Hand-over after my visit to a pipe prefabrication workshop.

They make spools for small plants and still turn and weld every girth seam by hand. They want a portable machine that makes MIG girth welds on pipe, with one operator. We expect to sell 60 a year at a middle price.

**Work**
- Pipe of 60 to 426 mm outside diameter, up to 500 kg on the machine. Longer pipe also rests on their own trolleys, which carry its underside 450 to 650 mm above the floor.
- An elbow or flange can put the largest pipe 300 N m out of balance. The pipe must not run back when power fails.
- Pipe of 114 mm and up must be held against lifting.
- Speed along the seam: 60 to 1,000 mm/min. Pipe is often slightly oily.
- During a weld the torch must be trimmed by at least 80 mm, both along the pipe and in height. It must weave up to 30 mm wide at half a second a stroke.
- A new pipe size is set by hand, without tools or exchange parts.

**What it meets**
- Their usual machine torch, which we supply with the machine: 350 A, 16 mm round body, 2 kg with its share of the lead. Wire feeder and power source are theirs.
- Supply: 230 V single phase, 750 W.
- A 250 kg hoist with slings, so no more than 220 kg.
- Floor space of 1,200 x 550 mm for the base with its handles, leaving out leads and whatever reaches to the seam.

**Conditions**
Dry shop with spatter and grinding dust. One emergency stop must halt motion, wire and arc together, with no restart by itself. Welding current once burnt the earth core of a machine there; ours must detect that.

We build machines in general: cutting, forming, welding, machining, finishing and assembly, with the usual suppliers of castings, forgings, mouldings, extrusions, gears, treatments, drives and controls.

---

**1. What the pipe asks of the drive**

The worst imbalance needs 300 / 0.213 = 1,410 N at the surface of the 426 mm pipe. A 2 m length of 114 mm pipe weighs only about 32 kg and cannot grip by weight alone. So the machine needs hold-down as well as drive.

**2. Turn the pipe under a still torch**

- A carriage that circles the pipe needs a track for each diameter and winds up its leads.
- A chuck that opens to 426 mm is heavy and needs a free pipe end.
- Four wheels on two shafts take every size without exchange parts, so I choose them.

The wheels are 200 mm across and the shafts 230 apart, which leaves a gap of 30 that 60 mm pipe cannot fall through. With the shafts 490 above the floor, pipe undersides lie at 521 to 568, within the trolleys' range.

**3. Hold-down without exchange parts**

A pressure arm would need a tall frame where the torch support must pass. Two chains adapt to the pipe instead. Each has 42 links of 40 mm, or 1,680; the path over the largest pipe is about 1,610 before the chain is tightened.

- **Force:** a spring gives 450 + 56 x 19 = 1,500 N. On the largest pipe the two chains press down with about 2 x 1,500 x 1.93 = 5.8 kN.
- **Contact:** the 25 mm rollers stand proud of the 18 mm plates. On pipe under 93 mm the plates would touch between rollers, so smaller pipe turns under its own weight.
- **Take-up:** a fixed hook catches any gap, then an M16 screw pushes a roller against the chain. It must take up one pitch of 40, 13 to hook on, 19 of spring and 3 of tread: 75. The stroke of 98 should take up 76 at least, which is to be tested.
- **Effort:** 2,300 N on the screw needs about 3.7 N m, or 84 N at the 88 mm handwheel. A guide rod takes the side pull, so the screw only pushes.

**4. Both shafts driven, and self-holding**

Pipe and chains load the wheels with (4,900 + 5,800) / 0.93 = 11.5 kN. At an oily friction of 0.2, both shafts grip with 2,300 N and one with 1,150 N. Imbalance plus 3% rolling resistance needs 1,760 N, so both must drive.

- **Torque:** 1,760 N x 0.1 m = 176 N m. The drive is rated at 250, with 500 for short peaks.
- **Reduction:** a 20:1 planetary reducer and 40:1 worms give 800:1. At 1,400 rpm the surface runs at 1,100 mm/min.
- **Holding:** the worm's lead angle is atan(3/40) = 4.3 degrees, below the usual friction angle. Plain spur gears would run back. The motor's brake backs it up.
- **Power:** 250 N m at 1.75 rpm is 46 W, or about 100 W before worms of 46% efficiency. A 250 W motor suffices. At 60 mm/min it turns at 76 rpm, so its fan has its own supply.

Both worms lie on one line, joined by an Oldham coupling. Two spur gears of 156 mm pitch diameter bring the drive up from the motor inside the stand. The reducer shifts 1.5 each way to set their backlash.

If the two right wheels carry the whole pipe, each takes (4,900 + 2,900) / 2 / 0.93 = 4.2 kN. At 71 mm from the bearing this gives 298 N m, or 47 MPa in the 40 mm 42CrMo4 shaft. With a notch factor of 3 at the pressed-on bearing that is 141, where the steel bears 300 or more in rotating bending. The 6208 bearing then sees 4.2 x 173 / 102 = 7.1 kN, against a static rating of about 19.

**5. A post that cannot drop**

A sliding column falls when its clamp is loosened. A Tr42 x 10 post in a brass nut stays put and travels 260 mm. The boom puts 75 N m on it: 43 MPa at the post's thinnest section, the 26 mm locking groove. The 50 x 4 boom tube sees 12 MPa.

The boom swings 100 degrees each way. Swung only 90 to the right, its controller would overhang pipe above about 320 mm, by up to 52, and hoisted pipe could catch there. The last 10 degrees free 494 x sin 10° = 86, which leaves 34 beside the largest pipe during loading.

**6. Trim and weave**

- **Along the pipe:** a ball screw of 10 mm lead. The weave averages 30 / 0.5 = 60 mm/s; the slide is rated at 120 mm/s and 120 N. That force takes 0.21 N m from a 0.45 N m stepper. The 0.45 holds at standstill; the maker's curve must still show 0.21 at 720 rpm.
- **In height:** a Tr12 x 2 screw, which holds the head without power. At 200 N it needs about 0.24 N m.

The lift slide travels 100. The cross slide travels 112, as 100 would leave only 68 of trim beside the widest weave. An aluminium shield covers the cross slide's underside, and the lift slide turns its plain back to the arc. A bar swings down onto the pipe to set torch height. A laminate clamp insulates the torch.

**7. Mains, stray current and leads**

All 230 V switchgear but the isolator sits in a sealed box inside the stand. The emergency stop drops the inverter's contactor and a self-holding relay for steppers, torch and logic. Only reset, then start, brings them back.

Welding current returns by a rotary earth clamp on the pipe. A relay on the earth core trips at 10 A and opens the torch circuit.

The control conduit and torch lead run in holders on the boom. Leads to the slides hang in loops long enough for both ends of travel.

**8. Making it at 60 a year**

- Stand: laser-cut S235 plate, tapped in jigs and welded; tabs locate the bulkhead.
- Gearbox housings (120 a year) and wheels (240): sand-cast iron. These numbers carry a pattern, and the shapes have draft; a core forms each housing's room. Bearing seats are machined afterwards.
- Treads: rubber moulded onto the wheels.
- Hoods and covers: mostly 2 mm sheet, folded or flat.
- Slides: 6061 plate, with all seats of an end plate milled in one set-up.
- Post, shafts, nut and collar: turned.
- Bought: worm sets, reducer, motors, chains, springs, bearings, screws, torch and switchgear.

**9. Assembly and service**

1. Weld and paint the stand; press in the post's bush.
2. Build each gearbox on the bench. Set both down with the coupling between them, then dowel and screw from below.
3. Fit motor, gears and encoder; set the backlash.
4. Fit springs, near hood and post, then far hood and tensioners, and the wheels last, as they block the tensioners.
5. Wire the mains box on the bench and slide it in through the side.
6. Fit boom, controller, slides and torch holder.
7. Close the covers, lay the chains, test stop circuit and earth relay.

For service, the side panels come off and the mains box draws out. Each gearbox has a grease nipple and a relief valve.

**10. Check against the brief**

- Pipe 60 to 426 mm, 500 kg: met by geometry and shaft stress; tread life to be tested, also on pipe hot from welding.
- 300 N m imbalance: met by the drive, 176 of 250 N m. Grip is met at 500 kg but missed on oily pipe under about 200 kg, which would slip at a friction of 0.2 and must be wiped first. The chain springs must pull 2,300 N with no more take-up: 2 x 2,300 x 1.93 / 0.93 x (0.2 - 0.03) = 1,620 N without pipe weight. Hooks, tensioner and drive must be recalculated, and the treads stiffened, or the chain's plates touch them. Holding without power: to be tested under vibration.
- Held down from 114 mm: met, from 93. At 114 the two chains press down with about 2 x 1,500 x 0.91 = 2.7 kN.
- 60 to 1,000 mm/min: top speed met at 1,100; steadiness at 60 to be tested.
- Trim of 80 mm: met in height, about 98 between limit switches. Along the pipe it is met beside the widest weave too: 112 - 2 for the switches - 30 = 80.
- Weave: rated for it; to be tested, as the steppers have no encoders.
- Setting without tools: met. Below about 90 mm and above about 335 mm the torch rod must be shifted in its clamp, if the height trim is to keep 40 each way: 43 down for the smallest pipe and 95 up for the largest, of the 51 and 107 that it has. A screw there would need a hex key, so a clamp lever holds the rod. One hand must hold the head while the lever is loose, or the rod slides down until its clip stops it, by up to 51 + 95 = 146. This hazard stays open: the rod clamp needs a sprung brake pad that bears the head by itself.
- 220 kg: expected to be met. The budget is 168 kg with torch and earth clamp; the pieces add up nearer 193. Weigh the first machine.
- Floor space: met, about 1,040 x 460 with handwheels wound out. The slack chain ends would trail further out on the floor, where people can trip. Two pegs on the stand's far end, below the handwheels, hold them up in loops about 50 above the floor. The model shows the chains let down.
- 230 V, 750 W: to be measured.
- Stop and stray current: to be tested on every machine.
- Trolleys and torch: met, with pipe undersides at 521 to 568 and a 16 mm clamp bore.
- Spatter and grinding dust: met by the controller, whose box is welded and whose panel lies on a gasket; to be tested on the cross slide, which is not sealed. Not met by the spur gears: dust reaches their open grease through the far cover's cooling slots. A filter mat must go behind these, and the motor's cooling be checked with it.
- Price: not costed. Parts and hours at 60 a year must be added up before release, and sales asked what a middle price is.

Trade-offs I accept, changes apart:
- Above 300 mm the post must be set before the left chain is laid, because that chain passes the nut's handles.
- The cross slide's front is open, so the gaps beside its saddle are unguarded. Bellows must close them. Their folded length has still to be worked out, as it lengthens the slide further.
- The controller suits a dry shop only. Its 2 mm gasket is there against grinding dust, which would otherwise get in round the panel.
- Nothing tracks the seam; the operator trims.

**11. Four changes still to be made**

The model below still lacks four changes asked for above: the stronger chain springs, with hooks, tensioner, drive and treads to match, the bellows of the cross slide, the torch rod's brake pad and the filter mat. All four hold up its release.

design.py (build123d, millimetres) builds the pieces and their assembly, and ends with product, the parts list, where each made piece names the folder of its shop programs. Its other words: bodies: what moves as one, the first standing still; joins: how the copies of a body hold; joints: a tree, each at 0 in the pose drawn; stops: copies that meet at the end of a range; couples: gears, screws, belts and cables; cables: drawn only; order: each copy with the way it comes from, and how far; show: about six seconds of the product at work; beside: lies by the product; carries: the load of its use; yearly: how many are made in a year; spec: the ratings, loads, sizes and flows of such a product; drives: what moves each axis; tools: tool points with their payload. Part 1 of 5:

FILE: design.py
"""Portable chain-clamp pipe welding machine for pipe of 60 to 426 mm.

x lies along the pipe, y along the stand, z up. Two worm gearboxes on one line shaft turn four tyred wheels, two chains
hold the pipe down, and a boom on a screwed post carries the controller, a motorised cross slide and the torch.
The chains' rollers bear on pipe from 93 up; smaller pipe lies almost level with the wheels' tops, or below, and is turned under its own weight.
Over 300 the post is set before the left chain is laid, as that chain then passes the capstan's handles.
"""
import math

from build123d import *


# ---- Stand
STAND_W, STAND_L, STAND_H = 320, 836, 335
FRAME_T, TOP_T, SHEET_T, BASE_T, BEND_R = 5, 8, 2, 5, 2
SIDE_X, END_Y = STAND_W / 2, STAND_L / 2
INNER_X, INNER_Y, DECK_Z = SIDE_X - FRAME_T, END_Y - FRAME_T, STAND_H + BASE_T
PANEL_L, PANEL_H, PANEL_Z = 680, 240, 160
WINDOW_L, WINDOW_H = 630, 200
PANEL_SCREWS = [(y, PANEL_Z + z) for y in (-328, 0, 328) for z in (-110, 110)]
COVER_SCREW_X = 140
FRONT_SCREWS = [(COVER_SCREW_X, z) for z in (45, 150, 255)] + [(-COVER_SCREW_X, z) for z in (45, 175)]
REAR_SCREWS = [(x, z) for x in (-COVER_SCREW_X, COVER_SCREW_X) for z in (45, 150, 255)]
SOCKET_SCREW_Z = 298
CONDUIT_AT, PLUG_AT, MAINS_AT = (95, 115), (40, 115), (-32, 77)
FRONT_EARTH_AT, FRONT_CLIP_AT = (-84, 273), (-14, 273)
ISOLATOR_AT, REAR_EARTH_AT, PANEL_EARTH_AT, BEAM_EARTH_AT = (0, 100), (-60, 100), (0, 70), (5, 64)
BULKHEAD_EARTHS = [(x, z) for z in (100, 230) for x in (-138, 138)]
ENCODER_WAY_D, ENCODER_WAY_AT = 24, (45, -385)
FOOT_OUT, FOOT_L, FOOT_T = 43, 118, 10
PEG_D, PEG_L, PEG_Y, PEG_Z, PEG_PIN_AT, PEG_SINK = 20, 56, 388, 314, 48, 5
PAD_W, PAD_H, PAD_T = 30, 60, 8
BULKHEAD_Y, SHIELD_W, TAB_H, MESH_SHIFT = 173, 60, 10, 1.5
BEAM_T, BEAM_H, BEAM_EYE_Z = 8, 77, 65.6
MAINS_W, MAINS_H, MAINS_T, MAINS_RIM, MAINS_LUG, MAINS_Y, MAINS_Z = 300, 120, 1.25, 12, 15, -25, 62
RAIL_W, RAIL_T, RAIL_SCREW_X = 25, 8, 128
RAIL_YS = [MAINS_Y + side * (MAINS_W / 2 + MAINS_LUG) for side in (-1, 1)]
TRAY_W, TRAY_L, TRAY_LIFT, DIN_Y, DIN_L, INVERTER_AT = 260, 240, 10, -45, 250, (20, 78)

# ---- Rollers and gearboxes
SHAFT_YS, SHAFT_Z = (-180, 50), 490
WHEEL_D, HUB_D, WHEEL_W, WHEEL_X, TREAD_W = 200, 176, 68, 88, 56
WEB_FROM, WEB_TO, WHEEL_SEAT = 22, 54, 35
RIM_BORE, WEB_T, WHEEL_HUB, WHEEL_DRAFT = 156, 10, 54, 3
HOUSING_R, HOUSING_HALF, HOUSING_DRAFT, HOUSING_EDGE, PAD_X, BOSS_Y, BOSS_D = 85, 55, 1.5, 5, 57, 86, 76
ROOM_R, ROOM_HALF, ROOM_FLOOR, BOSS_IN = 74, 38, -142, 62
HOUSING_FOOT = STAND_H - SHAFT_Z
COVER_D, COVER_T, COVER_BORE, COVER_PCD = 156, 9, 130, 144
CAP_D, CAP_T, CAP_PCD, ENCODER_PCD = 74, 7, 60, 58
FOOT_SCREWS = [(x, y) for x in (-45, 45) for y in (-58, 58)]
FOOT_DOWELS = [(-45, 0), (45, 0)]
FOOT_STOCK, CLAMP_HOLES = 5, [(-72, -141), (72, -141)]
MODULE, WORM_D, WHEEL_TEETH, WORM_L, WORM_FACE, WORM_BACKLASH = 3, 40, 40, 60, 26, 0.3
WORM_DROP = (WORM_D + MODULE * WHEEL_TEETH) / 2
WORM_LEAD = math.pi * MODULE
WORM_Z = SHAFT_Z - WORM_DROP
WORM_BEARING_Y, WORM_BEARING_W, WORM_SHORT, WORM_GEAR_AT, WORM_LONG, STUB_D = 64, 15.25, 114, 140, 180, 18
COUPLING_AT, COUPLING_KEY_AT, GEAR_KEY_AT = 93.5, 103.5, 159
COUPLING_Y = sum(SHAFT_YS) / 2
HAT_W, HAT_H, HAT_L, HAT_FOOT, NIPPLE_Z, NIPPLE_SPOT = 116, 107, 43, 20, -25, 2
VENT_X, VENT_Z = 20, -8
HAT_SCREWS = [(side * (HAT_W + HAT_FOOT + 2) / 2, COUPLING_Y) for side in (-1, 1)]
BEARING_X, JOURNAL_D, WORM_SEAT, WORM_HUB = 42, 40, 44, 44
SHIM = 0.5  # behind each outer ring; picked at assembly for 0.05 of end play
GEAR_TEETH, GEAR_FACE, GEAR_HUB, GEAR_BACKLASH = 52, 20, 19, 0.2
MOTOR_Z, GEAR_Y = WORM_Z - MODULE * GEAR_TEETH, SHAFT_YS[1] + WORM_GEAR_AT
REDUCER_L, REDUCER_RATIO, REDUCER_PCD, MOTOR_PCD = 110, 20, 110, 130

# ---- Hoods, chains and tensioners
NEAR_HOOD_W, NEAR_HOOD_LEGS, NEAR_HOOD_BENDS, NEAR_HOOD_Y = 170, (82, 110, 76), (42, 48), -417
FAR_HOOD_W, FAR_HOOD_H, FAR_HOOD_Y = 176, 196, 170
NEAR_BASE_SCREWS = [(130, -381), (130, -328), (-130, -328)]
CHAIN_X, CHAIN_PINS = 124, 43
CHAIN_PITCH, ROLLER_D, CHAIN_INSIDE, LINK_H, LINK_T, CHAIN_PIN_D, CHAIN_W = 40, 25, 16, 18, 2.5, 6, 35  # conveyor chain ISO 1977 M20
FAR_BASE_SCREWS = [(x, y) for x in (-CHAIN_X, CHAIN_X) for y in (185, 230, 275)]
CHAIN_R = WHEEL_D / 2 + ROLLER_D / 2 + 0.1
CHAIN_Y, CHAIN_START_Z, CHAIN_LEAVES = SHAFT_YS[0] - CHAIN_R, 370, 88
HOOK_W, HOOK_T, HOOK_DROP, HOOK_WRAP, ANCHOR_W, ANCHOR_FOOT, ANCHOR_NEAR_Y = 8, 12, 70, 160, 10, 6, 350
REST_PIN_D, REST_PIN_L = 8, 40
CHAIN_PEG_D, CHAIN_PEG_HEAD, CHAIN_PEG_FREE, CHAIN_PEGS = 8, 13, 30, [(-70, 308), (70, 308)]  # the chain's rollers leave 15 between them
SPRING_WIRE, SPRING_R, SPRING_COILS = 8, 18, 16
TENSION_AT, TENSION_SLANT, TENSION_BOSS_L, TENSION_BOSS_R, HANDWHEEL_D = (346, 426), 15, 64, 20, 88
# The stroke takes up a pitch of chain, the slack to hook it on, and what spring and treads yield under its pull.
TENSION_IN, TENSION_OUT, TENSION_NUT_HEAD, FORK_REACH = 10, 88, 8, 47
FORK_ROD_D, FORK_ROD_L, FORK_ROD_UP, FORK_ROD_BUSH, FORK_BUSH_L = 20, 220, 36, 23, 20
TUBE_SEAT, TUBE_NOSE, TUBE_GRIP = 30, 35, 40
FORK_AT, HANDWHEEL_AT = -TENSION_NUT_HEAD - TENSION_OUT, TENSION_BOSS_L + TENSION_IN

# ---- Post and boom
POST_X, POST_Y, SWING, SWING_RANGE = -140, -378, -6, 100
SOCKET_D, SOCKET_Z, SOCKET_TOP = 80, 205, 572
SOCKET_WALL, BUSH_D, BUSH_L, BUSH_FLANGE, THRUST_T = 10, 62, 100, 4, 2
POST_D, POST_PITCH, POST_TOP, POST_TRAVEL = 42, 10, 814, 130
POST_FOOT, POST_PLAIN, POST_RELIEF, SPIGOT_D, SPIGOT_L = 345, 75, 18, 30, 84
THREAD_CHAMFER = 6  # the threads of post and nut start from 45 degree chamfers that go past their roots
KEY_Z, KEY_W, KEY_L, KEY_FLOOR, KEY_SPOT = 514, 12, 40, 11, 2
KEY_FLANGE_W, KEY_FLANGE_L, KEY_FLANGE_T, KEY_SCREWS = 20, 72, 6, (-28, 28)
LOCK_Z, LOCK_WAY = 535, 210
LOCK_STUD = 30  # long enough to clamp the post in its thread's relief too
NUT_D, NUT_H, HANDLE_WAYS, HANDLE_REACH = 88, 36, (70, 190, 310), 105
NUT_Z = SOCKET_TOP + BUSH_FLANGE + THRUST_T
NUT_NECK_D, NUT_NECK_L, NUT_GROOVE_D, KEEPER_Z, KEEPER_SPOT = 56, 26, 50, 560, 0.5
COLLAR_D, COLLAR_H = 64, 30
STOP_R, TONGUE_W, TONGUE_H, TONGUE_HALF, COLLAR_SCREW_Z, COLLAR_DOG_SINK = 21, 6, 5.5, 16, 12, 5
SLEEVE_Z, KNEE_Z, BOOM_Z, BOOM_D, BOOM_WALL, BOOM_SLOPE = POST_TOP + COLLAR_H, 906, 1040, 50, 4, 32
SLEEVE_WALL, SLEEVE_BORE, SLEEVE_SEAT, SWIVEL_LOCK_Z, SWIVEL_LOCK_WAY = 9, 34, 47, 23.5, 215
SLANT_L = (BOOM_Z - KNEE_Z) / math.sin(math.radians(BOOM_SLOPE))
KNEE_Y = SLANT_L * math.cos(math.radians(BOOM_SLOPE))
ARM_Y, ARM_T, ARM_H, ARM_FROM, ARM_TO = 472, 15, 50, -8, 258
# A holder for the torch lead on the slant and one for the conduit on the level tube: how far along, and how far round from the top
SLANT_HOLDER, LEVEL_HOLDER = (190, -20), (70, -62)
HOLDER_BORE, HOLDER_W, HOLDER_T, HOLDER_SCREW = 18.4, 12, 3, 13
HOLDER_WAY = BOOM_D / 2 + 2 * HOLDER_T + HOLDER_BORE / 2

# ---- Controller: x across, y down its back, z toward the panel
BOX_W, BOX_H, BOX_D, BOX_TILT, BOX_AT = 260, 180, 128, 30, (-22, 494, 1155)
FLANGE_D, FLANGE_T, FLANGE_DOWN, FLANGE_PCD = 110, 8, 113, 88
BOOM_END = BOX_AT[1] + (BOX_AT[2] - BOOM_Z) * math.tan(math.radians(BOX_TILT)) - FLANGE_T / math.cos(math.radians(BOX_TILT))
BOX_CONDUIT, BOX_GLAND = (-72, 63), (22, 40)
BOX_LOW_GLAND = (90, 45)
BOARD_L, BOARD_W, BOARD_T, BOARD_AT, BOARD_LIFT = 150, 100, 1.6, (30, 112), 12
BOARD_HOLES = [(x, y) for x in (-70, 70) for y in (-45, 45)]
LID_SCREWS = [(x, y) for x in (-120, 120) for y in (20, 160)]
GASKET_T, GASKET_SIDE, GASKET_EDGE = 2, 18, 10
SCREEN_AT, STOP_AT, RESET_AT, START_AT = (-30, 90), (80, 45), (80, 95), (80, 138)
SCREEN_SCREWS = [(x, y) for x in (-65, 65) for y in (-42, 42)]

# ---- Cross slide and lift slide, in the boom's frame: x to the right, y along the boom
CROSS_X, CROSS_L, CROSS_H, CROSS_Y, CROSS_Z, CROSS_RODS = 158, 228, 80, 444, 1061, 29
PLATE_T, END_T, GUIDE_D, GUIDE_SEAT, BEARING_SEAT, SCREW_D = 8, 10, 10, 7, 8, 12
GUIDE_END_PLAY = 0.5  # the rods must not hold the end plates apart
CROSS_TRAVEL, LIFT_TRAVEL, CROSS_OUT, LIFT_UP, SADDLE_HALF, SADDLE_TOP = 112, 100, 24, 12, 22, 39
MID_X = CROSS_X + END_T + 2 * SADDLE_HALF + CROSS_TRAVEL
SADDLE_X = MID_X - CROSS_OUT - SADDLE_HALF
MID_SCREWS, ARM_SCREWS = 16, [(x, z) for x in (34, 82) for z in (-14, 14)]
LIFT_X, LIFT_Y, LIFT_W, LIFT_Z, LIFT_H, LIFT_RODS, LIFT_BACK = 305, 400, 62, 1018, 180, 21, 26
LIFT_SCREWS, CROSS_SENSOR, LIFT_SENSOR = 24, (14, -14), (-16, 15)
SADDLE_LOW, SADDLE_STEP = LIFT_Z + END_T + LIFT_UP - CROSS_Z, 1
STEPPER_W, STEPPER_L, STEPPER_HOLES = 42, 44, [(x, y) for x in (-15.5, 15.5) for y in (-15.5, 15.5)]  # NEMA 17
BELT_CENTRES, BELT_CASE_Z, BELT_CASE_H, BELT_FLOOR, PULLEY_Z, PULLEY_D = 55, 1146, 25, 4, 1152, 18.6
BELT_CASE_SCREWS, BELT_LID_SCREWS = (-12, 6), [(-18, -22.7), (18, -22.7)]
GUARD_REACH, GUARD_GAP, GUARD_LIFT, GUARD_TIP, GUARD_TIP_LIFT = 65, 23, 5, 5, 8  # 11 is left between a prong and the far rod, too little for a finger
KNOB_D, KNOB_Z, KNOB_H = 36, 1199, 37

# ---- Torch holder
ROD_X, ROD_Y, ROD_D, ROD_L, ROD_CLAMP_Z, ROD_CLAMP_SCREWS = 276, 352, 16, 226, 1020, (18, 31)
HEAD_Z, HEAD_R, HEAD_T, HEAD_ROD, HEAD_TONGUE, ROD_PAST = 886, 27, 34, 20, 16, 12
HEAD_LEVER_Y, ROD_GROOVE_D, ROD_GROOVE_W, HEAD_PIN_D, ROD_CLIP_AT, ROD_CLIP_T = 8, 12, 9, 4, 221, 1.3
BAR_PIVOT, KNUCKLE_AT, KNUCKLE_D, KNUCKLE_T = (31, -36), (56, -2), 38, 17
BAR_W, BAR_L, BAR_STUB, BAR_ANGLE, BAR_UP = 25, 405, 20, 46, 26
BAR_WALL, BAR_CORNER, BAR_STOP_R, STOP_PIN, BAR_SPRINGS_L = 2, 3, 15, 8, 6
TORCH_REACH, TORCH_TILT, TORCH_NECK, TORCH_TIP, WING_AT = 64, 15, 16, 91, 38
KNUCKLE_PIN_D, KNUCKLE_PIN_L, PIN_FLAT, PIN_FLAT_L, INSERT_L = 8, 45, 3, 16, 8
EARTH_CLAMP_AT = (610, 45)

PITCH = {3: 0.5, 4: 0.7, 5: 0.8, 6: 1, 8: 1.25, 10: 1.5, 12: 1.75, 16: 2, 24: 3}
CLEAR = {3: 3.4, 4: 4.5, 5: 5.5, 6: 6.6, 8: 9, 10: 11, 12: 13.5}
EDGE_BREAK = 0.3  # on cut edges that a hand meets
CLINCH_D = 5.4  # hole for an M4 clinch nut
TIGHT = 0.02  # seats that grip a bought ring or pin are so much under size (N7)
UP, DOWN, RIGHT, LEFT, AWAY, NEAR = (0, 0, 1), (0, 0, -1), (1, 0, 0), (-1, 0, 0), (0, 1, 0), (0, -1, 0)
ON_END = (Align.CENTER, Align.CENTER, Align.MIN)
CUT = Mode.SUBTRACT

# The features of the piece last built, as the workshop reads them.
HOLES, PROFILES, FOLDS = [], [], []


# ======================================================================== features
def polar(r, angle, *z):
    return (r * math.cos(math.radians(angle)), r * math.sin(math.radians(angle)), *z)


def circle_of(pcd, count, start=0):
    return [polar(pcd / 2, start + 360 * k / count) for k in range(count)]


def at_z(z, points):
    return [(x, y, z) for x, y in points]


def block(x0, x1, y0, y1, z0, z1, mode=Mode.ADD):
    with Locations((min(x0, x1), min(y0, y1), min(z0, z1))):
        Box(abs(x1 - x0), abs(y1 - y0), abs(z1 - z0), align=Align.MIN, mode=mode)


def barrel(d, length, along, *starts, mode=Mode.ADD):
    with Locations(*[Plane(start, z_dir=along) for start in starts]):
        Cylinder(d / 2, length, align=ON_END, mode=mode)


def turned(*corners, mode=Mode.ADD):
    """A body of revolution about z. A corner is (diameter, z) or (diameter, z, chamfer)."""
    sharp, outline = [Vector(c[0] / 2, c[1]) for c in corners], []
    for k, corner in enumerate(corners):
        here, sides = sharp[k], (sharp[k - 1], sharp[(k + 1) % len(sharp)])
        outline += [here + (side - here).normalized() * corner[2] for side in sides] if len(corner) > 2 else [here]
    PROFILES.append([(p.X, p.Y) for p in outline])
    with BuildSketch(Plane.XZ) as section:
        Polygon(*PROFILES[-1], align=None)
    revolve(section.sketch, Axis.Z, mode=mode)


def hole(kind, d, depth, along, mouths, **more):
    HOLES.extend(dict(kind=kind, d=d, depth=depth, at=tuple(mouth), along=tuple(along), **more) for mouth in mouths)
    barrel(d, depth, along, *mouths, mode=CUT)


def drill(d, depth, along, *mouths):
    """A through hole."""
    hole("drill", d, depth, along, mouths, through=True)


def ream(d, depth, along, *mouths):
    """A through hole, H7."""
    hole("ream", d, depth, along, mouths, through=True)


def seat(d, depth, along, *mouths):
    """A blind hole with a flat floor, H7."""
    hole("seat", d, depth, along, mouths, through=False)


def counterbore(d, depth, along, *mouths):
    hole("counterbore", d, depth, along, mouths, through=False)


def tap(m, depth, along, *mouths, through=False, **fine):
    """A metric thread, coarse unless a pitch is given. A blind one is drilled three pitches deeper."""
    hole("tap", m, depth, along, mouths, through=through, **fine)
    if not through:
        barrel(m - PITCH[m], depth + 3 * PITCH[m], along, *mouths, mode=CUT)


def countersunk(m, depth, along, *mouths):
    """Clearance hole and seat for an ISO 10642 screw."""
    hole("drill", CLEAR[m], depth, along, mouths, through=True, sink=2.24 * m)
    with Locations(*[Plane(mouth, z_dir=along) for mouth in mouths]):
        Cone(1.12 * m, m / 2, 0.62 * m, align=ON_END, mode=CUT)


def deburred(d, depth, along, *mouths):
    """A through hole whose mouth is broken with a countersink."""
    hole("drill", d, depth, along, mouths, through=True, sink=d + 2 * EDGE_BREAK)
    with Locations(*[Plane(mouth, z_dir=along) for mouth in mouths]):
        Cone(d / 2 + EDGE_BREAK, d / 2, EDGE_BREAK, align=ON_END, mode=CUT)


def keyseat(width, length, floor, z):
    """A DIN 6885 A keyseat in a shaft along z, on its +x side."""
    with BuildSketch(Plane.YZ.offset(floor)) as slot:
        with Locations((0, z)):
            SlotOverall(length, width, rotation=90)
    extrude(slot.sketch, 15, mode=CUT)


def keyway(width, to, z0, z1):
    block(0, to, -width / 2, width / 2, z0, z1, CUT)


def helical_groove(inner, outer, inner_w, outer_w, lead, z, turns, knee=None):
    """A right-hand groove between two diameters, whose middle crosses +x at z. Its flanks may bend at a knee: (diameter, width)."""
    levels = [(inner, inner_w), *[knee] * bool(knee), (outer, outer_w)]
    with BuildSketch(Plane.XZ) as section:
        Polygon(*[(d / 2, -w / 2) for d, w in levels], *[(d / 2, w / 2) for d, w in reversed(levels)], align=None)
    one_turn = Solid.sweep(section.sketch.face(), Wire([Edge.make_helix(lead, lead, inner / 2)]), is_frenet=True)
    with Locations(*[(0, 0, z + k * lead) for k in range(turns)]):
        add(one_turn, mode=CUT)


def flank(depth, angle):
    """How much wider a groove with that included angle is, after this depth."""
    return 2 * depth * math.tan(math.radians(angle / 2))


def gear_outline(teeth, backlash):
    """Involute teeth of 20 degrees, with a gap on +x."""
    r, step = MODULE * teeth / 2, 360 / teeth
    base, root, tip = r * math.cos(math.radians(20)), r - 1.25 * MODULE, r + MODULE
    involute = lambda radius: math.degrees(math.tan(a := math.acos(min(base / radius, 1))) - a)
    half_gap = lambda radius: step / 4 + math.degrees(backlash / 2 / r) + involute(radius) - involute(r)
    radii = [root + (tip - root) * k / 4 for k in range(5)]
    with BuildSketch() as outline:
        with BuildLine():
            for a in (k * step for k in range(teeth)):
                ThreePointArc(polar(root, a - half_gap(root)), polar(root, a), polar(root, a + half_gap(root)))
                Spline(*[polar(q, a + half_gap(q)) for q in radii])
                ThreePointArc(polar(tip, a + half_gap(tip)), polar(tip, a + step / 2), polar(tip, a + step - half_gap(tip)))
                Spline(*[polar(q, a + step - half_gap(q)) for q in reversed(radii)])
        make_face()
    return outline.sketch


def bent_line(legs, bends, inset):
    """The corners of a folded strip, inset from its outer face. Legs are outside lengths; the strip folds to the left."""
    here, heading, corners = Vector(0, inset), 0, []
    cuts = [0, *(inset * math.tan(math.radians(b / 2)) for b in bends), 0]
    for k, leg in enumerate(legs):
        corners.append(here)
        here = here + Vector(*polar(leg - cuts[k] - cuts[k + 1], heading))
        heading += (*bends, 0)[k]
    return [*corners, here]


def folded(legs, bends, width, flat=Plane.XY):
    """A strip of sheet, folded up from the plane flat, along its x; a negative bend folds down."""
    FOLDS.append(dict(legs=legs, bends=bends, width=width, flat=flat))
    outer, inner = bent_line(legs, bends, 0), bent_line(legs, bends, SHEET_T)
    with BuildSketch(Plane(flat.origin, flat.x_dir, -flat.y_dir)) as section:
        with BuildLine():
            FilletPolyline(*outer, radius=[BEND_R + SHEET_T * (b > 0) for b in bends])
            FilletPolyline(*inner, radius=[BEND_R + SHEET_T * (b < 0) for b in bends])
            Line(outer[0], inner[0])
            Line(outer[-1], inner[-1])
        make_face()
    extrude(section.sketch, width / 2, both=True)


def round_hull(*circles):
    """The outline of a band round circles (x, y, r), taken anticlockwise."""
    touches = []
    for (x0, y0, r0), (x1, y1, r1) in zip(circles, (*circles[1:], circles[0])):
        out = math.degrees(math.atan2(y1 - y0, x1 - x0) - math.acos((r0 - r1) / math.hypot(x1 - x0, y1 - y0)))
        touches.append((Vector(x0, y0) + Vector(*polar(r0, out)), Vector(x1, y1) + Vector(*polar(r1, out))))
    with BuildSketch() as outline:
        with BuildLine():
            for (a, b), (c, _) in zip(touches, (*touches[1:], touches[0])):
                Line(a, b)
                TangentArc(b, c, tangent=b - a)
        make_face()
    return outline.sketch


def stop_slot(centre, radius, start, swing, pin_d, z, depth=6):
    """An arc slot whose ends stop a pin at start and at start + swing."""
    play = math.degrees(0.5 / radius)
    with BuildSketch(Plane.XY.offset(z)) as slot:
        SlotArc(Edge.make_circle(radius, Plane((*centre, 0)), start + play, start + swing - play), pin_d + 1)
    extrude(slot.sketch, -depth, mode=CUT)


def rectangle(x0, x1, y0, y1, radius=0, mode=Mode.ADD):
    with Locations(((x0 + x1) / 2, (y0 + y1) / 2)):
        RectangleRounded(x1 - x0, y1 - y0, radius, mode=mode) if radius else Rectangle(x1 - x0, y1 - y0, mode=mode)


def discs(d, *centres, mode=CUT):
    with Locations(*centres):
        Circle(d / 2, mode=mode)


def slots(width, length, *centres, mode=CUT):
    """Round-ended, upright."""
    with Locations(*centres):
        SlotOverall(length, width, rotation=90, mode=mode)


def hexagon(across, z0, z1, mode=Mode.ADD):
    with BuildSketch(Plane.XY.offset(z0)) as outline:
        RegularPolygon(across / 2, 6, major_radius=False)
    extrude(outline.sketch, z1 - z0, mode=mode)


def chord(offset):
    """Half the width of the socket, this far from its axis."""
    return math.sqrt((SOCKET_D / 2) ** 2 - offset ** 2)


# ======================================================================== stand
SILL_Z = PANEL_Z - WINDOW_H / 2


def side_frame(notched):
    with BuildPart() as frame:
        with BuildSketch():
            rectangle(-END_Y, END_Y, 0, DECK_Z)
            rectangle(-WINDOW_L / 2, WINDOW_L / 2, SILL_Z, SILL_Z + WINDOW_H, 15, CUT)
            rectangle(BULKHEAD_Y - 0.1, BULKHEAD_Y + FRAME_T + 0.1, SILL_Z - TAB_H - 0.5, SILL_Z, mode=CUT)  # for the bulkhead's tab
            discs(PEG_D + 0.3, (-PEG_Y, PEG_Z), (PEG_Y, PEG_Z))
            if notched:
                rectangle(-END_Y, POST_Y + chord(INNER_X + POST_X), SOCKET_Z, DECK_Z, mode=CUT)
        extrude(amount=FRAME_T)
        tap(5, FRAME_T, DOWN, *at_z(FRAME_T, PANEL_SCREWS), through=True)
    return frame.part


def make_right_frame():
    return side_frame(False)


def make_left_frame():
    return side_frame(True)


def make_near_frame():
    with BuildPart() as frame:
        with BuildSketch():
            rectangle(-INNER_X, INNER_X, 0, STAND_H)
            rectangle(-95, 122, 55, 285, 15, CUT)
            rectangle(-INNER_X, POST_X + chord(INNER_Y + POST_Y), SOCKET_Z, STAND_H, mode=CUT)
        extrude(amount=FRAME_T)
        tap(5, FRAME_T, DOWN, *at_z(FRAME_T, FRONT_SCREWS), through=True)
    return frame.part


def make_far_frame():
    with BuildPart() as frame:
        with BuildSketch():
            rectangle(-INNER_X, INNER_X, 0, STAND_H)
            rectangle(-122, 122, 55, 285, 15, CUT)
            discs(CHAIN_PEG_D + 0.3, *CHAIN_PEGS)
        extrude(amount=FRAME_T)
        tap(5, FRAME_T, DOWN, *at_z(FRAME_T, REAR_SCREWS), through=True)
    return frame.part


def make_top_plate():
    with BuildPart() as plate:
        with BuildSketch():
            rectangle(-INNER_X, INNER_X, -INNER_Y, INNER_Y)
            discs(SOCKET_D + 0.1, (POST_X, POST_Y))
            rectangle(-83, 83, GEAR_Y - 4, INNER_Y - 20, 10, CUT)  # way for the gears, under the far hood
            rectangle(-SHIELD_W / 2 - 0.1, SHIELD_W / 2 + 0.1, BULKHEAD_Y, GEAR_Y, mode=CUT)  # for the bulkhead's tongue
            discs(ENCODER_WAY_D, ENCODER_WAY_AT)
            for x in (-CHAIN_X, CHAIN_X):
                rectangle(x - 7, x + 7, CHAIN_Y - 18, CHAIN_Y + 42, 4, CUT)  # ways for the double hooks
            discs(CLEAR[10], *[(x, shaft + y) for shaft in SHAFT_YS for x, y in FOOT_SCREWS])
        extrude(amount=TOP_T)
        ream(8.05, TOP_T, DOWN, *[(x, shaft + y, TOP_T) for shaft in SHAFT_YS for x, y in FOOT_DOWELS])
        tap(6, TOP_T, DOWN, *at_z(TOP_T, NEAR_BASE_SCREWS + FAR_BASE_SCREWS), through=True)
        tap(5, TOP_T, DOWN, *at_z(TOP_T, HAT_SCREWS), through=True)
    return plate.part


def make_bulkhead():
    """Carries the reducer, which shifts in slots to set the gears' backlash. Two tabs and a tongue locate it for welding;
    the tongue rises to the worm shaft and closes the slot in the far hood"""
    with BuildPart() as plate:
        with BuildSketch():
            rectangle(-INNER_X, INNER_X, 0, STAND_H - TOP_T)
            rectangle(-SIDE_X + 0.5, SIDE_X - 0.5, SILL_Z - TAB_H, SILL_Z)
            rectangle(-SHIELD_W / 2, SHIELD_W / 2, STAND_H - TOP_T, WORM_Z)
            discs(24, (0, WORM_Z))
            rectangle(-120, 120, 35, 160, 15, CUT)
            slots(CLEAR[8], CLEAR[8] + 2 * MESH_SHIFT, *[(x, MOTOR_Z + z) for x, z in circle_of(REDUCER_PCD, 4, 45)])
            slots(70.2, 70.2 + 2 * MESH_SHIFT, (0, MOTOR_Z))
        extrude(amount=FRAME_T)
        tap(4, FRAME_T, DOWN, *at_z(FRAME_T, BULKHEAD_EARTHS), through=True)
    return plate.part


def make_spring_beam():
    """The chain springs hook into its two eyes"""
    with BuildPart() as beam:
        with BuildSketch():
            rectangle(-INNER_X, INNER_X, 20, BEAM_H)
            for x in (-CHAIN_X, CHAIN_X):
                rectangle(x - 6, x + 6, 36, BEAM_EYE_Z, 3, CUT)
        extrude(amount=BEAM_T)
        tap(4, BEAM_T, DOWN, (*BEAM_EARTH_AT, BEAM_T), through=True)
    return beam.part


def make_tray_rail():
    with BuildPart() as rail:
        block(-INNER_X, INNER_X, -RAIL_W / 2, RAIL_W / 2, -RAIL_T, 0)
        tap(5, RAIL_T, DOWN, (-RAIL_SCREW_X, 0, 0), (RAIL_SCREW_X, 0, 0), through=True)
    return rail.part


def make_foot():
    with BuildPart() as foot:
        with BuildSketch() as outline:
            Polygon((0, 0), (FOOT_OUT, 0), (FOOT_OUT, 70), (10, FOOT_L), (0, FOOT_L), align=None)
            fillet(outline.vertices().group_by(Axis.X)[-1], 5)
            discs(14, (24, 40))  # anchor bolt M12
        extrude(amount=FOOT_T)
        tap(8, FOOT_T, DOWN, (18, 14, FOOT_T), (18, 76, FOOT_T), through=True)  # for levelling screws
    return foot.part


def make_peg():
    """Carrying peg; a cross pin at its tip keeps a sling on."""
    with BuildPart() as peg:
        turned((0, 0), (PEG_D, 0, 0.5), (PEG_D, PEG_L, 1.5), (0, PEG_L))
        seat(10 - TIGHT, 14, LEFT, (PEG_D / 2, 0, PEG_PIN_AT))
    return peg.part


def make_peg_pad():
    """Spreads a peg's load over the side frame; about the peg's axis."""
    with BuildPart() as pad:
        block(-PAD_W / 2, PAD_W / 2, DECK_Z - PEG_Z - PAD_H, DECK_Z - PEG_Z, 0, PAD_T)
        drill(PEG_D + 0.25, PAD_T, DOWN, (0, 0, PAD_T))
    return pad.part


def make_chain_peg():
    """Holds up a slack chain's end: its head passes between two rollers, and then keeps them on."""
    neck = FRAME_T + SHEET_T + CHAIN_PEG_FREE
    with BuildPart() as peg:
        turned((0, 0), (CHAIN_PEG_D, 0, 0.5), (CHAIN_PEG_D, neck), (CHAIN_PEG_HEAD, neck, 0.5), (CHAIN_PEG_HEAD, neck + 5, 1), (0, neck + 5))
    return peg.part


def make_side_panel():
    with BuildPart() as panel:
        with BuildSketch():
            RectangleRounded(PANEL_L, PANEL_H, 3)
            discs(CLEAR[5], *[(y, z - PANEL_Z) for y, z in PANEL_SCREWS])
            discs(4, PANEL_EARTH_AT)
        extrude(amount=SHEET_T)
    return panel.part


def make_near_cover():
    with BuildPart() as cover:
        with BuildSketch():
            Polygon((-SIDE_X, 0), (SIDE_X, 0), (SIDE_X, STAND_H), (POST_X - 9, STAND_H), (POST_X - 9, SOCKET_Z + 6), (-SIDE_X, SOCKET_Z), align=None)
            discs(CLEAR[5], *FRONT_SCREWS, (POST_X, SOCKET_SCREW_Z))
            discs(25.3, CONDUIT_AT)
            discs(20.3, PLUG_AT)
            discs(16.3, MAINS_AT)
            discs(4, FRONT_EARTH_AT, FRONT_CLIP_AT)
        extrude(amount=SHEET_T)
    return cover.part


def make_far_cover():
    """With the motor's cooling slots"""
    with BuildPart() as cover:
        with BuildSketch():
            rectangle(-SIDE_X, SIDE_X, 0, STAND_H)
            discs(CLEAR[5], *REAR_SCREWS)
            discs(22.3, ISOLATOR_AT)
            discs(CHAIN_PEG_HEAD + 2, *CHAIN_PEGS)
            discs(4, REAR_EARTH_AT)
            with Locations((0, 215)), GridLocations(85, 16, 2, 7):
                SlotOverall(70, 6, mode=CUT)
        extrude(amount=SHEET_T)
    return cover.part


DIN_SCREWS = [(x, DIN_Y) for x in (-DIN_L / 2 + 10, DIN_L / 2 - 10)]
INVERTER_SCREWS = [(-26, -66), (26, 66)]
EARTH_STUD_AT = (-95, 60)
TRAY_NUTS = [*DIN_SCREWS, EARTH_STUD_AT, *[(INVERTER_AT[0] - y, INVERTER_AT[1] + x) for x, y in INVERTER_SCREWS]]
TRAY_SCREWS = [(x * (TRAY_W / 2 - 10), y * (TRAY_L / 2 - 10)) for x in (-1, 1) for y in (-1, 1)]


def make_electrical_plate():
    """Lies on four bare bosses in the mains box"""
    with BuildPart() as plate:
        with BuildSketch():
            RectangleRounded(TRAY_W, TRAY_L, 5)
            discs(CLEAR[5], *TRAY_SCREWS)
            discs(CLINCH_D, *TRAY_NUTS)
        extrude(amount=SHEET_T)
    return plate.part


# ======================================================================== gearboxes and rollers
def arch(radius, floor, corner=0):
    """Round above the roller shaft, straight below it; seen along the shaft."""
    with BuildSketch(Plane.YZ) as outline:
        Circle(radius)
        rectangle(-radius, radius, floor, 0)
        if corner:
            fillet(outline.vertices().group_by(Axis.Y)[0], corner)
    return outline.sketch


def housing_skin():
    """The casting's outside before its foot is milled; it parts at x = 0."""
    with BuildPart() as skin:
        extrude(arch(HOUSING_R, HOUSING_FOOT - FOOT_STOCK), HOUSING_HALF, both=True, taper=HOUSING_DRAFT)
        fillet([e for e in skin.edges() if abs(e.center().X) > HOUSING_HALF - 0.1 and e.center().Z > HOUSING_FOOT], HOUSING_EDGE)
    return skin.part


def housing_room():
    """The cored room for wheel and worm"""
    with BuildPart() as room:
        extrude(arch(ROOM_R, ROOM_FLOOR, 25), ROOM_HALF, both=True, taper=2)
        fillet([e for e in room.edges() if abs(e.center().X) > ROOM_HALF - 0.1], 4)
        for side in (-1, 1):
            barrel(66, 20, (0, side, 0), (0, side * BOSS_IN, -WORM_DROP), mode=CUT)
    return room.part


SEAT_LEAD = 1


def make_housing():
    """Worm gearbox housing, packed with grease; covers and caps go on with flange sealant. The roller shaft lies on x, the worm under it along y."""
    with BuildPart() as housing:
        add(housing_skin())
        block(-PAD_X, PAD_X, -BOSS_Y, BOSS_Y, HOUSING_FOOT - 20, HOUSING_FOOT, CUT)
        barrel(COVER_D, 2 * PAD_X, RIGHT, (-PAD_X, 0, 0))
        barrel(BOSS_D, 2 * BOSS_Y, AWAY, (0, -BOSS_Y, -WORM_DROP))
        add(housing_room(), mode=CUT)
        barrel(COVER_BORE, 2 * PAD_X, RIGHT, (-PAD_X, 0, 0), mode=CUT)
        barrel(47, 2 * BOSS_Y, AWAY, (0, -BOSS_Y, -WORM_DROP), mode=CUT)  # bearing 30204
        for side in (-1, 1):
            for d, mouth, inward in ((COVER_BORE, (side * PAD_X, 0, 0), (-side, 0, 0)), (47, (0, side * BOSS_Y, -WORM_DROP), (0, -side, 0))):
                with Locations(Plane(mouth, z_dir=inward)):
                    Cone(d / 2 + SEAT_LEAD, d / 2, SEAT_LEAD, align=ON_END, mode=CUT)
            tap(6, 12.5, (-side, 0, 0), *[(side * PAD_X, y, z) for y, z in circle_of(COVER_PCD, 6)])
            tap(6, 11, (0, -side, 0), *[(x, side * BOSS_Y, z - WORM_DROP) for x, z in circle_of(CAP_PCD, 4, 45)])
        for x, z in ((0, NIPPLE_Z), (VENT_X, VENT_Z)):  # grease nipple and relief valve
            counterbore(14, NIPPLE_SPOT, AWAY, (x, -HOUSING_R, z))
            tap(6, HOUSING_R - ROOM_R - NIPPLE_SPOT + 1, AWAY, (x, NIPPLE_SPOT - HOUSING_R, z), through=True)
        tap(10, 20, UP, *at_z(HOUSING_FOOT, FOOT_SCREWS))
        seat(8, 12, UP, *at_z(HOUSING_FOOT, FOOT_DOWELS))
        for side in (-1, 1):  # two holes hold it on the mill
            drill(CLEAR[6], HOUSING_HALF, (-side, 0, 0), *[(side * HOUSING_HALF, y, z) for y, z in CLAMP_HOLES])
    return housing.part


def make_side_cover():
    """Seat of a 6208 bearing and a 40 x 56 x 8 lip seal; z is measured from the gearbox's middle."""
    outer, race, floor = PAD_X + COVER_T, 80, BEARING_X + 18 + SHIM
    with BuildPart() as cover:
        turned((race, BEARING_X, 0.5), (96, BEARING_X, 1), (96, 50), (COVER_BORE - 0.06, 50, 1), (COVER_BORE - 0.06, PAD_X), (COVER_D, PAD_X, 0.5), (COVER_D, outer, 2),
               (76, outer), (72, 72, 1), (56, 72, 0.5), (56, 64), (44, 64), (44, 61), (70, 61), (70, floor), (race, floor))
        drill(CLEAR[6], COVER_T, DOWN, *at_z(outer, circle_of(COVER_PCD, 6)))
    return cover.part


def make_worm_cap():
    """Holds a worm bearing and a 20 x 35 x 7 lip seal"""
    inner = WORM_BEARING_Y + WORM_BEARING_W + SHIM - BOSS_Y
    with BuildPart() as cap:
        turned((39, inner, 0.3), (46.96, inner, 0.5), (46.96, 0), (CAP_D, 0, 0.5), (CAP_D, CAP_T, 1), (35, CAP_T, 0.5), (35, 0), (23, 0), (23, inner + 2), (39, inner + 2))
        drill(CLEAR[6], CAP_T, DOWN, *at_z(CAP_T, circle_of(CAP_PCD, 4, 45)))
        tap(3, CAP_T, DOWN, *at_z(CAP_T, circle_of(ENCODER_PCD, 2)), through=True)
    return cap.part


SHAFT_SHOULDER, SHAFT_END = WHEEL_X + WEB_FROM, WHEEL_X + WEB_TO - 0.5
WHEEL_KEY_AT = (SHAFT_SHOULDER + SHAFT_END) / 2 - 0.5
JOURNAL_FIT, WORM_JOURNAL, STUB_FIT = JOURNAL_D + 0.01, 20.01, STUB_D - 0.02
SHAFT_KEYS = [(12, 36, WORM_SEAT / 2 - 5, 0), (10, 25, WHEEL_SEAT / 2 - 5, -WHEEL_KEY_AT), (10, 25, WHEEL_SEAT / 2 - 5, WHEEL_KEY_AT)]
WORM_KEYS = [(6, 16, STUB_D / 2 - 3.5, -COUPLING_KEY_AT), (6, 28, STUB_D / 2 - 3.5, GEAR_KEY_AT)]


def make_roller_shaft():
    wheel, gear, hub, past = WHEEL_SEAT - 0.02, WORM_SEAT - 0.02, WORM_HUB / 2, BEARING_X + 20
    with BuildPart() as shaft:
        turned((0, -SHAFT_END), (wheel, -SHAFT_END, 1), (wheel, -SHAFT_SHOULDER), (JOURNAL_D - 0.1, -SHAFT_SHOULDER, 0.5), (JOURNAL_D - 0.1, -past), (JOURNAL_FIT, -past),
               (JOURNAL_FIT, -hub + 0.5), (gear, -hub + 0.5, 0.5), (gear, hub), (50, hub), (50, BEARING_X), (JOURNAL_FIT, BEARING_X), (JOURNAL_FIT, past),
               (JOURNAL_D - 0.1, past), (JOURNAL_D - 0.1, SHAFT_SHOULDER, 0.5), (wheel, SHAFT_SHOULDER), (wheel, SHAFT_END, 1), (0, SHAFT_END))
        for key in SHAFT_KEYS:
            keyseat(*key)
        tap(12, 23, DOWN, (0, 0, SHAFT_END))
        tap(12, 23, UP, (0, 0, -SHAFT_END))
    return shaft.part


def make_shaft_spacer():
    with BuildPart() as spacer:
        turned((40.1, 0, 0.5), (50, 0, 0.5), (50, BEARING_X - WORM_HUB / 2, 0.5), (40.1, BEARING_X - WORM_HUB / 2, 0.5))
    return spacer.part


WORM_TIP, WORM_ROOT = WORM_D + 2 * MODULE, WORM_D - 2.4 * MODULE
WORM_ROOT_W = WORM_LEAD / 2 - flank(1.2 * MODULE, 40)
WORM_WHEEL_R, WORM_WHEEL_OUT, WORM_THROAT_R = MODULE * WHEEL_TEETH / 2, MODULE * (WHEEL_TEETH + 3), WORM_D / 2 - MODULE


def worm_wheel_gap(z):
    """The section at z of the gap on +x: all that the worm's thread sweeps out as the wheel rolls past it."""
    cutter = WORM_TIP / 2 + 0.25 * MODULE

    def edge(radius, side):
        reached = []
        for turn in (math.radians(k / 4) for k in range(-120, 121)):
            across = WORM_DROP - radius * math.cos(turn)
            if math.hypot(across, z) <= cutter:
                half_thread = WORM_LEAD / 4 + WORM_BACKLASH / 2 - flank(math.hypot(across, z) - WORM_D / 2, 40) / 2
                reached.append(side * turn + (half_thread + side * (WORM_LEAD * math.atan2(z, across) / math.tau - radius * math.sin(turn))) / WORM_WHEEL_R)
        return polar(radius, side * math.degrees(max(reached)), z)

    root = WORM_DROP - math.sqrt(cutter ** 2 - z ** 2) + 0.15
    radii = [root + (WORM_WHEEL_OUT / 2 + 0.5 - root) * k / 5 for k in range(6)]
    right, left = [edge(radius, -1) for radius in radii], [edge(radius, 1) for radius in radii]
    return Wire([Edge.make_spline(right), Edge.make_line(right[-1], left[-1]), Edge.make_spline(left[::-1]), Edge.make_line(left[0], right[0])])


def make_worm_wheel():
    """Bought with its worm as a matched set. Axial module 3, 40 teeth, right hand; the throat wraps the worm, so they touch along a line:
    230 MPa at 125 N m a wheel, 330 at the peak"""
    gap = Solid.make_loft([worm_wheel_gap((WORM_FACE + 1) * k / 4) for k in range(-2, 3)])
    with BuildPart() as wheel:
        turned((WORM_SEAT, -WORM_HUB / 2, 0.5), (68, -WORM_HUB / 2, 1), (68, -WORM_FACE / 2), (WORM_WHEEL_OUT, -WORM_FACE / 2), (WORM_WHEEL_OUT, WORM_FACE / 2), (68, WORM_FACE / 2),
               (68, WORM_HUB / 2, 1), (WORM_SEAT, WORM_HUB / 2, 0.5))
        Torus(WORM_DROP, WORM_THROAT_R, mode=CUT)
        with PolarLocations(0, WHEEL_TEETH):
            add(gap, mode=CUT)
        keyway(12, WORM_SEAT / 2 + 3.3, -WORM_HUB / 2, WORM_HUB / 2)
    return wheel.part


def make_worm():
    """Bought with its wheel: single start, right hand, case hardened, flanks ground; a stub for the coupling at -z, one for the gear at +z"""
    half, past = WORM_L / 2, WORM_BEARING_Y + 16
    with BuildPart() as worm:
        turned((0, -WORM_SHORT), (STUB_FIT, -WORM_SHORT, 0.5), (STUB_FIT, -COUPLING_AT), (19.9, -COUPLING_AT), (19.9, -past), (WORM_JOURNAL, -past), (WORM_JOURNAL, -WORM_BEARING_Y),
               (26, -WORM_BEARING_Y), (26, -half), (WORM_TIP, -half, 3), (WORM_TIP, half, 3), (26, half), (26, WORM_BEARING_Y), (WORM_JOURNAL, WORM_BEARING_Y), (WORM_JOURNAL, past),
               (19.9, past), (19.9, WORM_GEAR_AT), (STUB_FIT, WORM_GEAR_AT), (STUB_FIT, WORM_LONG, 0.5), (0, WORM_LONG))
        helical_groove(WORM_ROOT, WORM_TIP + 1, WORM_ROOT_W, WORM_ROOT_W + flank((WORM_TIP + 1 - WORM_ROOT) / 2, 40), WORM_LEAD, -4 * WORM_LEAD, 8)
        for key in WORM_KEYS:
            keyseat(*key)
    return worm.part


def make_spur_gear():
    """Module 3, 52 teeth; at 0.6 m/s it runs in open-gear grease"""
    top = GEAR_FACE + GEAR_HUB
    with BuildPart() as gear:
        extrude(gear_outline(GEAR_TEETH, GEAR_BACKLASH), GEAR_FACE)
        turned((0, 0), (44, 0), (44, GEAR_FACE), (42, GEAR_FACE + 1), (42, top, 1), (0, top))
        turned((0, 0), (STUB_D + 0.6, 0), (STUB_D, 0.3), (STUB_D, top - 0.3), (STUB_D + 0.6, top), (0, top), mode=CUT)
        keyway(6, STUB_D / 2 + 2.8, 0, top)
        drill(25, GEAR_FACE, DOWN, *at_z(GEAR_FACE, circle_of(94, 8, 22.5)))
        tap(6, 14, NEAR, (0, 21, top - GEAR_HUB / 2), through=True)
    return gear.part


def make_coupling_guard():
    """A hat over the Oldham coupling, between the worm caps; it is drawn lying on its crown"""
    leg = HAT_H - SHEET_T
    with BuildPart() as guard:
        folded((HAT_FOOT, leg, HAT_W, leg, HAT_FOOT), (-90, 90, 90, -90), HAT_L, Plane((-HAT_W / 2 - HAT_FOOT, 0, leg)))
        barrel(CLEAR[5], SHEET_T, UP, *[(x, 0, leg) for x, _ in HAT_SCREWS], mode=CUT)
        for side in (-1, 1):  # to lift off past the grease nipples
            block(-6, 6, side * (HAT_L / 2 - 4), side * HAT_L, 0, SHEET_T, CUT)
    return guard.part


def wheel_hollow():
    """The room between hub and rim, left as cast"""
    floor, below = WEB_TO - WEB_T, -10
    lean = flank(floor - below, 2 * WHEEL_DRAFT)
    with BuildPart() as hollow:
        turned((0, below), (RIM_BORE + lean, below), (RIM_BORE, floor), (WHEEL_HUB + 4, floor), (WHEEL_HUB + 4 - flank(floor - WEB_FROM + 3, 2 * WHEEL_DRAFT), WEB_FROM - 3), (0, WEB_FROM - 3))
        fillet(hollow.edges().filter_by(GeomType.CIRCLE).group_by(Axis.Z)[-1], 4)
    return hollow.part


def make_wheel():
    with BuildPart() as wheel:
        turned((150, 0), (HUB_D, 0, 3), (HUB_D, WHEEL_W, 3), (124, WHEEL_W, 3), (116, WEB_TO), (WHEEL_SEAT, WEB_TO, 0.5), (WHEEL_SEAT, WEB_FROM, 0.5), (150, WEB_FROM))
        add(wheel_hollow(), mode=CUT)
        keyway(10, WHEEL_SEAT / 2 + 3.3, WEB_FROM, WEB_TO)
        deburred(22, WEB_T, DOWN, *at_z(WEB_TO, circle_of(90, 4, 45)))
    return wheel.part


def make_tread():
    """Of 90 Shore A: at 1,500 N a chain roller sinks 1.3 into it, and the chain's plates stand 1.7 off."""
    with BuildPart() as tread:
        turned((HUB_D, (WHEEL_W - TREAD_W) / 2), (WHEEL_D, (WHEEL_W - TREAD_W) / 2), (WHEEL_D, (WHEEL_W + TREAD_W) / 2), (HUB_D, (WHEEL_W + TREAD_W) / 2))
        fillet(tread.edges().filter_by(GeomType.CIRCLE).sort_by(SortBy.RADIUS)[-2:], 4)
    return tread.part


END_WASHER_T = 11


def make_end_washer():
    with BuildPart() as washer:
        turned((CLEAR[12], 0), (56, 0, 0.5), (56, END_WASHER_T, 2), (2.24 * 12, END_WASHER_T), (CLEAR[12], END_WASHER_T - (2.24 * 12 - CLEAR[12]) / 2))
    return washer.part


# ======================================================================== hoods and chain clamp
FAR_HOOD_LEGS, FAR_HOOD_BENDS = (FAR_HOOD_H, INNER_Y - FAR_HOOD_Y, FAR_HOOD_H), (90, 90)


def make_near_hood():
    with BuildPart() as hood:
        folded(NEAR_HOOD_LEGS, NEAR_HOOD_BENDS, NEAR_HOOD_W)
    return hood.part


def make_far_hood():
    with BuildPart() as hood:
        folded(FAR_HOOD_LEGS, FAR_HOOD_BENDS, FAR_HOOD_W)
        with BuildSketch():
            SlotCenterToCenter(2 * (WORM_Z - DECK_Z), 26)  # way for the worm shaft
        extrude(amount=SHEET_T, mode=CUT)
    return hood.part


def hood_side(legs, bends, thickness):
    """Fills the inside of a folded hood; x is up."""
    corners = bent_line(legs, bends, SHEET_T)
    with BuildPart() as side:
        with BuildSketch():
            with BuildLine():
                FilletPolyline(*corners, radius=BEND_R)
                Polyline(corners[-1], *[(0, corners[-1].Y)] * (corners[-1].X > 1), corners[0])
            make_face()
        extrude(amount=thickness)
    return side.part


def make_near_hood_side():
    return hood_side(NEAR_HOOD_LEGS, NEAR_HOOD_BENDS, SHEET_T)


def make_far_hood_side():
    return hood_side(FAR_HOOD_LEGS, FAR_HOOD_BENDS, BASE_T)


def make_near_base():
    end = NEAR_HOOD_Y + bent_line(NEAR_HOOD_LEGS, NEAR_HOOD_BENDS, 0)[-1].Y
    with BuildPart() as base:
        with BuildSketch():
            rectangle(-NEAR_HOOD_W / 2 - 7, INNER_X - 1, -END_Y, CHAIN_Y - 23)
            rectangle(-INNER_X + 1, 0, POST_Y, CHAIN_Y - 23)
            rectangle(-NEAR_HOOD_W / 2 - 7, NEAR_HOOD_W / 2 + 7, -END_Y, end)
            rectangle(-NEAR_HOOD_W / 2 + 12, NEAR_HOOD_W / 2 - 12, -END_Y + 16, end + 20, 8, CUT)
            discs(SOCKET_D + 4, (POST_X, POST_Y))
        extrude(amount=BASE_T)
        countersunk(6, BASE_T, DOWN, *at_z(BASE_T, NEAR_BASE_SCREWS))
    return base.part


def make_far_base():
    with BuildPart() as base:
        with BuildSketch():
            rectangle(-INNER_X + 1, INNER_X - 1, FAR_HOOD_Y, END_Y, 3)
            rectangle(-FAR_HOOD_W / 2 + BASE_T, FAR_HOOD_W / 2 - BASE_T, FAR_HOOD_Y - 20, INNER_Y - 16, 8, CUT)
        extrude(amount=BASE_T)
        countersunk(6, BASE_T, DOWN, *at_z(BASE_T, FAR_BASE_SCREWS))
    return base.part

def chain_pins():
    """The chain's pins as it lies slack: up from the spring, over both wheels, along the base, through the anchor hook and down to the floor."""
    run_z, floor_z, over, sag = DECK_Z + ANCHOR_FOOT + ROLLER_D / 2, ROLLER_D / 2 + 0.5, 30, 30
    base_z, foot_y = DECK_Z + floor_z, ANCHOR_NEAR_Y - 70
    arc = lambda y, z, r, a, b: [Vector(0, y, z) + Vector(0, *polar(r, a + (b - a) * k / 400)) for k in range(401)]
    leave = arc(SHAFT_YS[1], SHAFT_Z, CHAIN_R, 90, 90 - CHAIN_LEAVES)
    sag_y = leave[-1].Y + (leave[-1].Z - base_z) / math.tan(math.radians(CHAIN_LEAVES)) + sag * math.tan(math.radians(CHAIN_LEAVES / 2))
    way = [Vector(0, CHAIN_Y, CHAIN_START_Z), *arc(SHAFT_YS[0], SHAFT_Z, CHAIN_R, 180, 90), *leave, *arc(sag_y, base_z + sag, sag, 270 - CHAIN_LEAVES, 270), Vector(0, foot_y, run_z),
           *arc(END_Y - 6, run_z - over, over, 90, 0), *[p + Vector(30 + 12 * k / 400, 0, 0) for k, p in enumerate(arc(END_Y - 6 + over + 35, floor_z + 35, 35, 180, 270))], Vector(150, 800, floor_z)]
    pins = [way[0]]
    for a, b in zip(way, way[1:]):
        while len(pins) < CHAIN_PINS and (b - pins[-1]).length >= CHAIN_PITCH:
            along, back = (b - a).normalized(), a - pins[-1]
            pins.append(a + along * (math.sqrt(back.dot(along) ** 2 + CHAIN_PITCH ** 2 - back.length ** 2) - back.dot(along)))
    return pins


ANCHOR_PIN = min(chain_pins(), key=lambda p: abs(p.Y - ANCHOR_NEAR_Y))
THROAT_R, EYE_THROAT_R, ROLLER_W = ROLLER_D / 2 + 0.1, SPRING_WIRE / 2 + 0.5, CHAIN_INSIDE - 1
HOOK_Z = CHAIN_START_Z - 0.1
REST_PIN_AT = STAND_H + REST_PIN_D / 2 - HOOK_Z


def make_chain():
    """Bought: its rollers stand proud of the plates, so that only they touch pipe and treads."""
    pins, across, parts = chain_pins(), Vector(1, 0, 0), []
    for k, (a, b) in enumerate(zip(pins, pins[1:] + [2 * pins[-1] - pins[-2]])):
        along = (b - a).normalized()
        before, across = across, (Vector(1, 0, 0) - along * along.X).normalized()
        hinge = Plane(a, z_dir=before + across)
        parts += [Solid.make_cylinder(ROLLER_D / 2, ROLLER_W, hinge.offset(-ROLLER_W / 2)), Solid.make_cylinder(CHAIN_PIN_D / 2, CHAIN_W, hinge.offset(-CHAIN_W / 2))]
        for side in (-1, 1) if k < len(pins) - 1 else ():
            inside = CHAIN_INSIDE / 2 + k % 2 * (LINK_T + 0.6)
            with BuildSketch(Plane((a + b) / 2 + across * side * inside, along, across * side)) as plate:
                SlotCenterToCenter(CHAIN_PITCH, LINK_H)
            parts.append(Solid.extrude(plate.sketch.face(), across * side * LINK_T))
    with BuildPart() as chain:
        add(parts)
    return chain.part
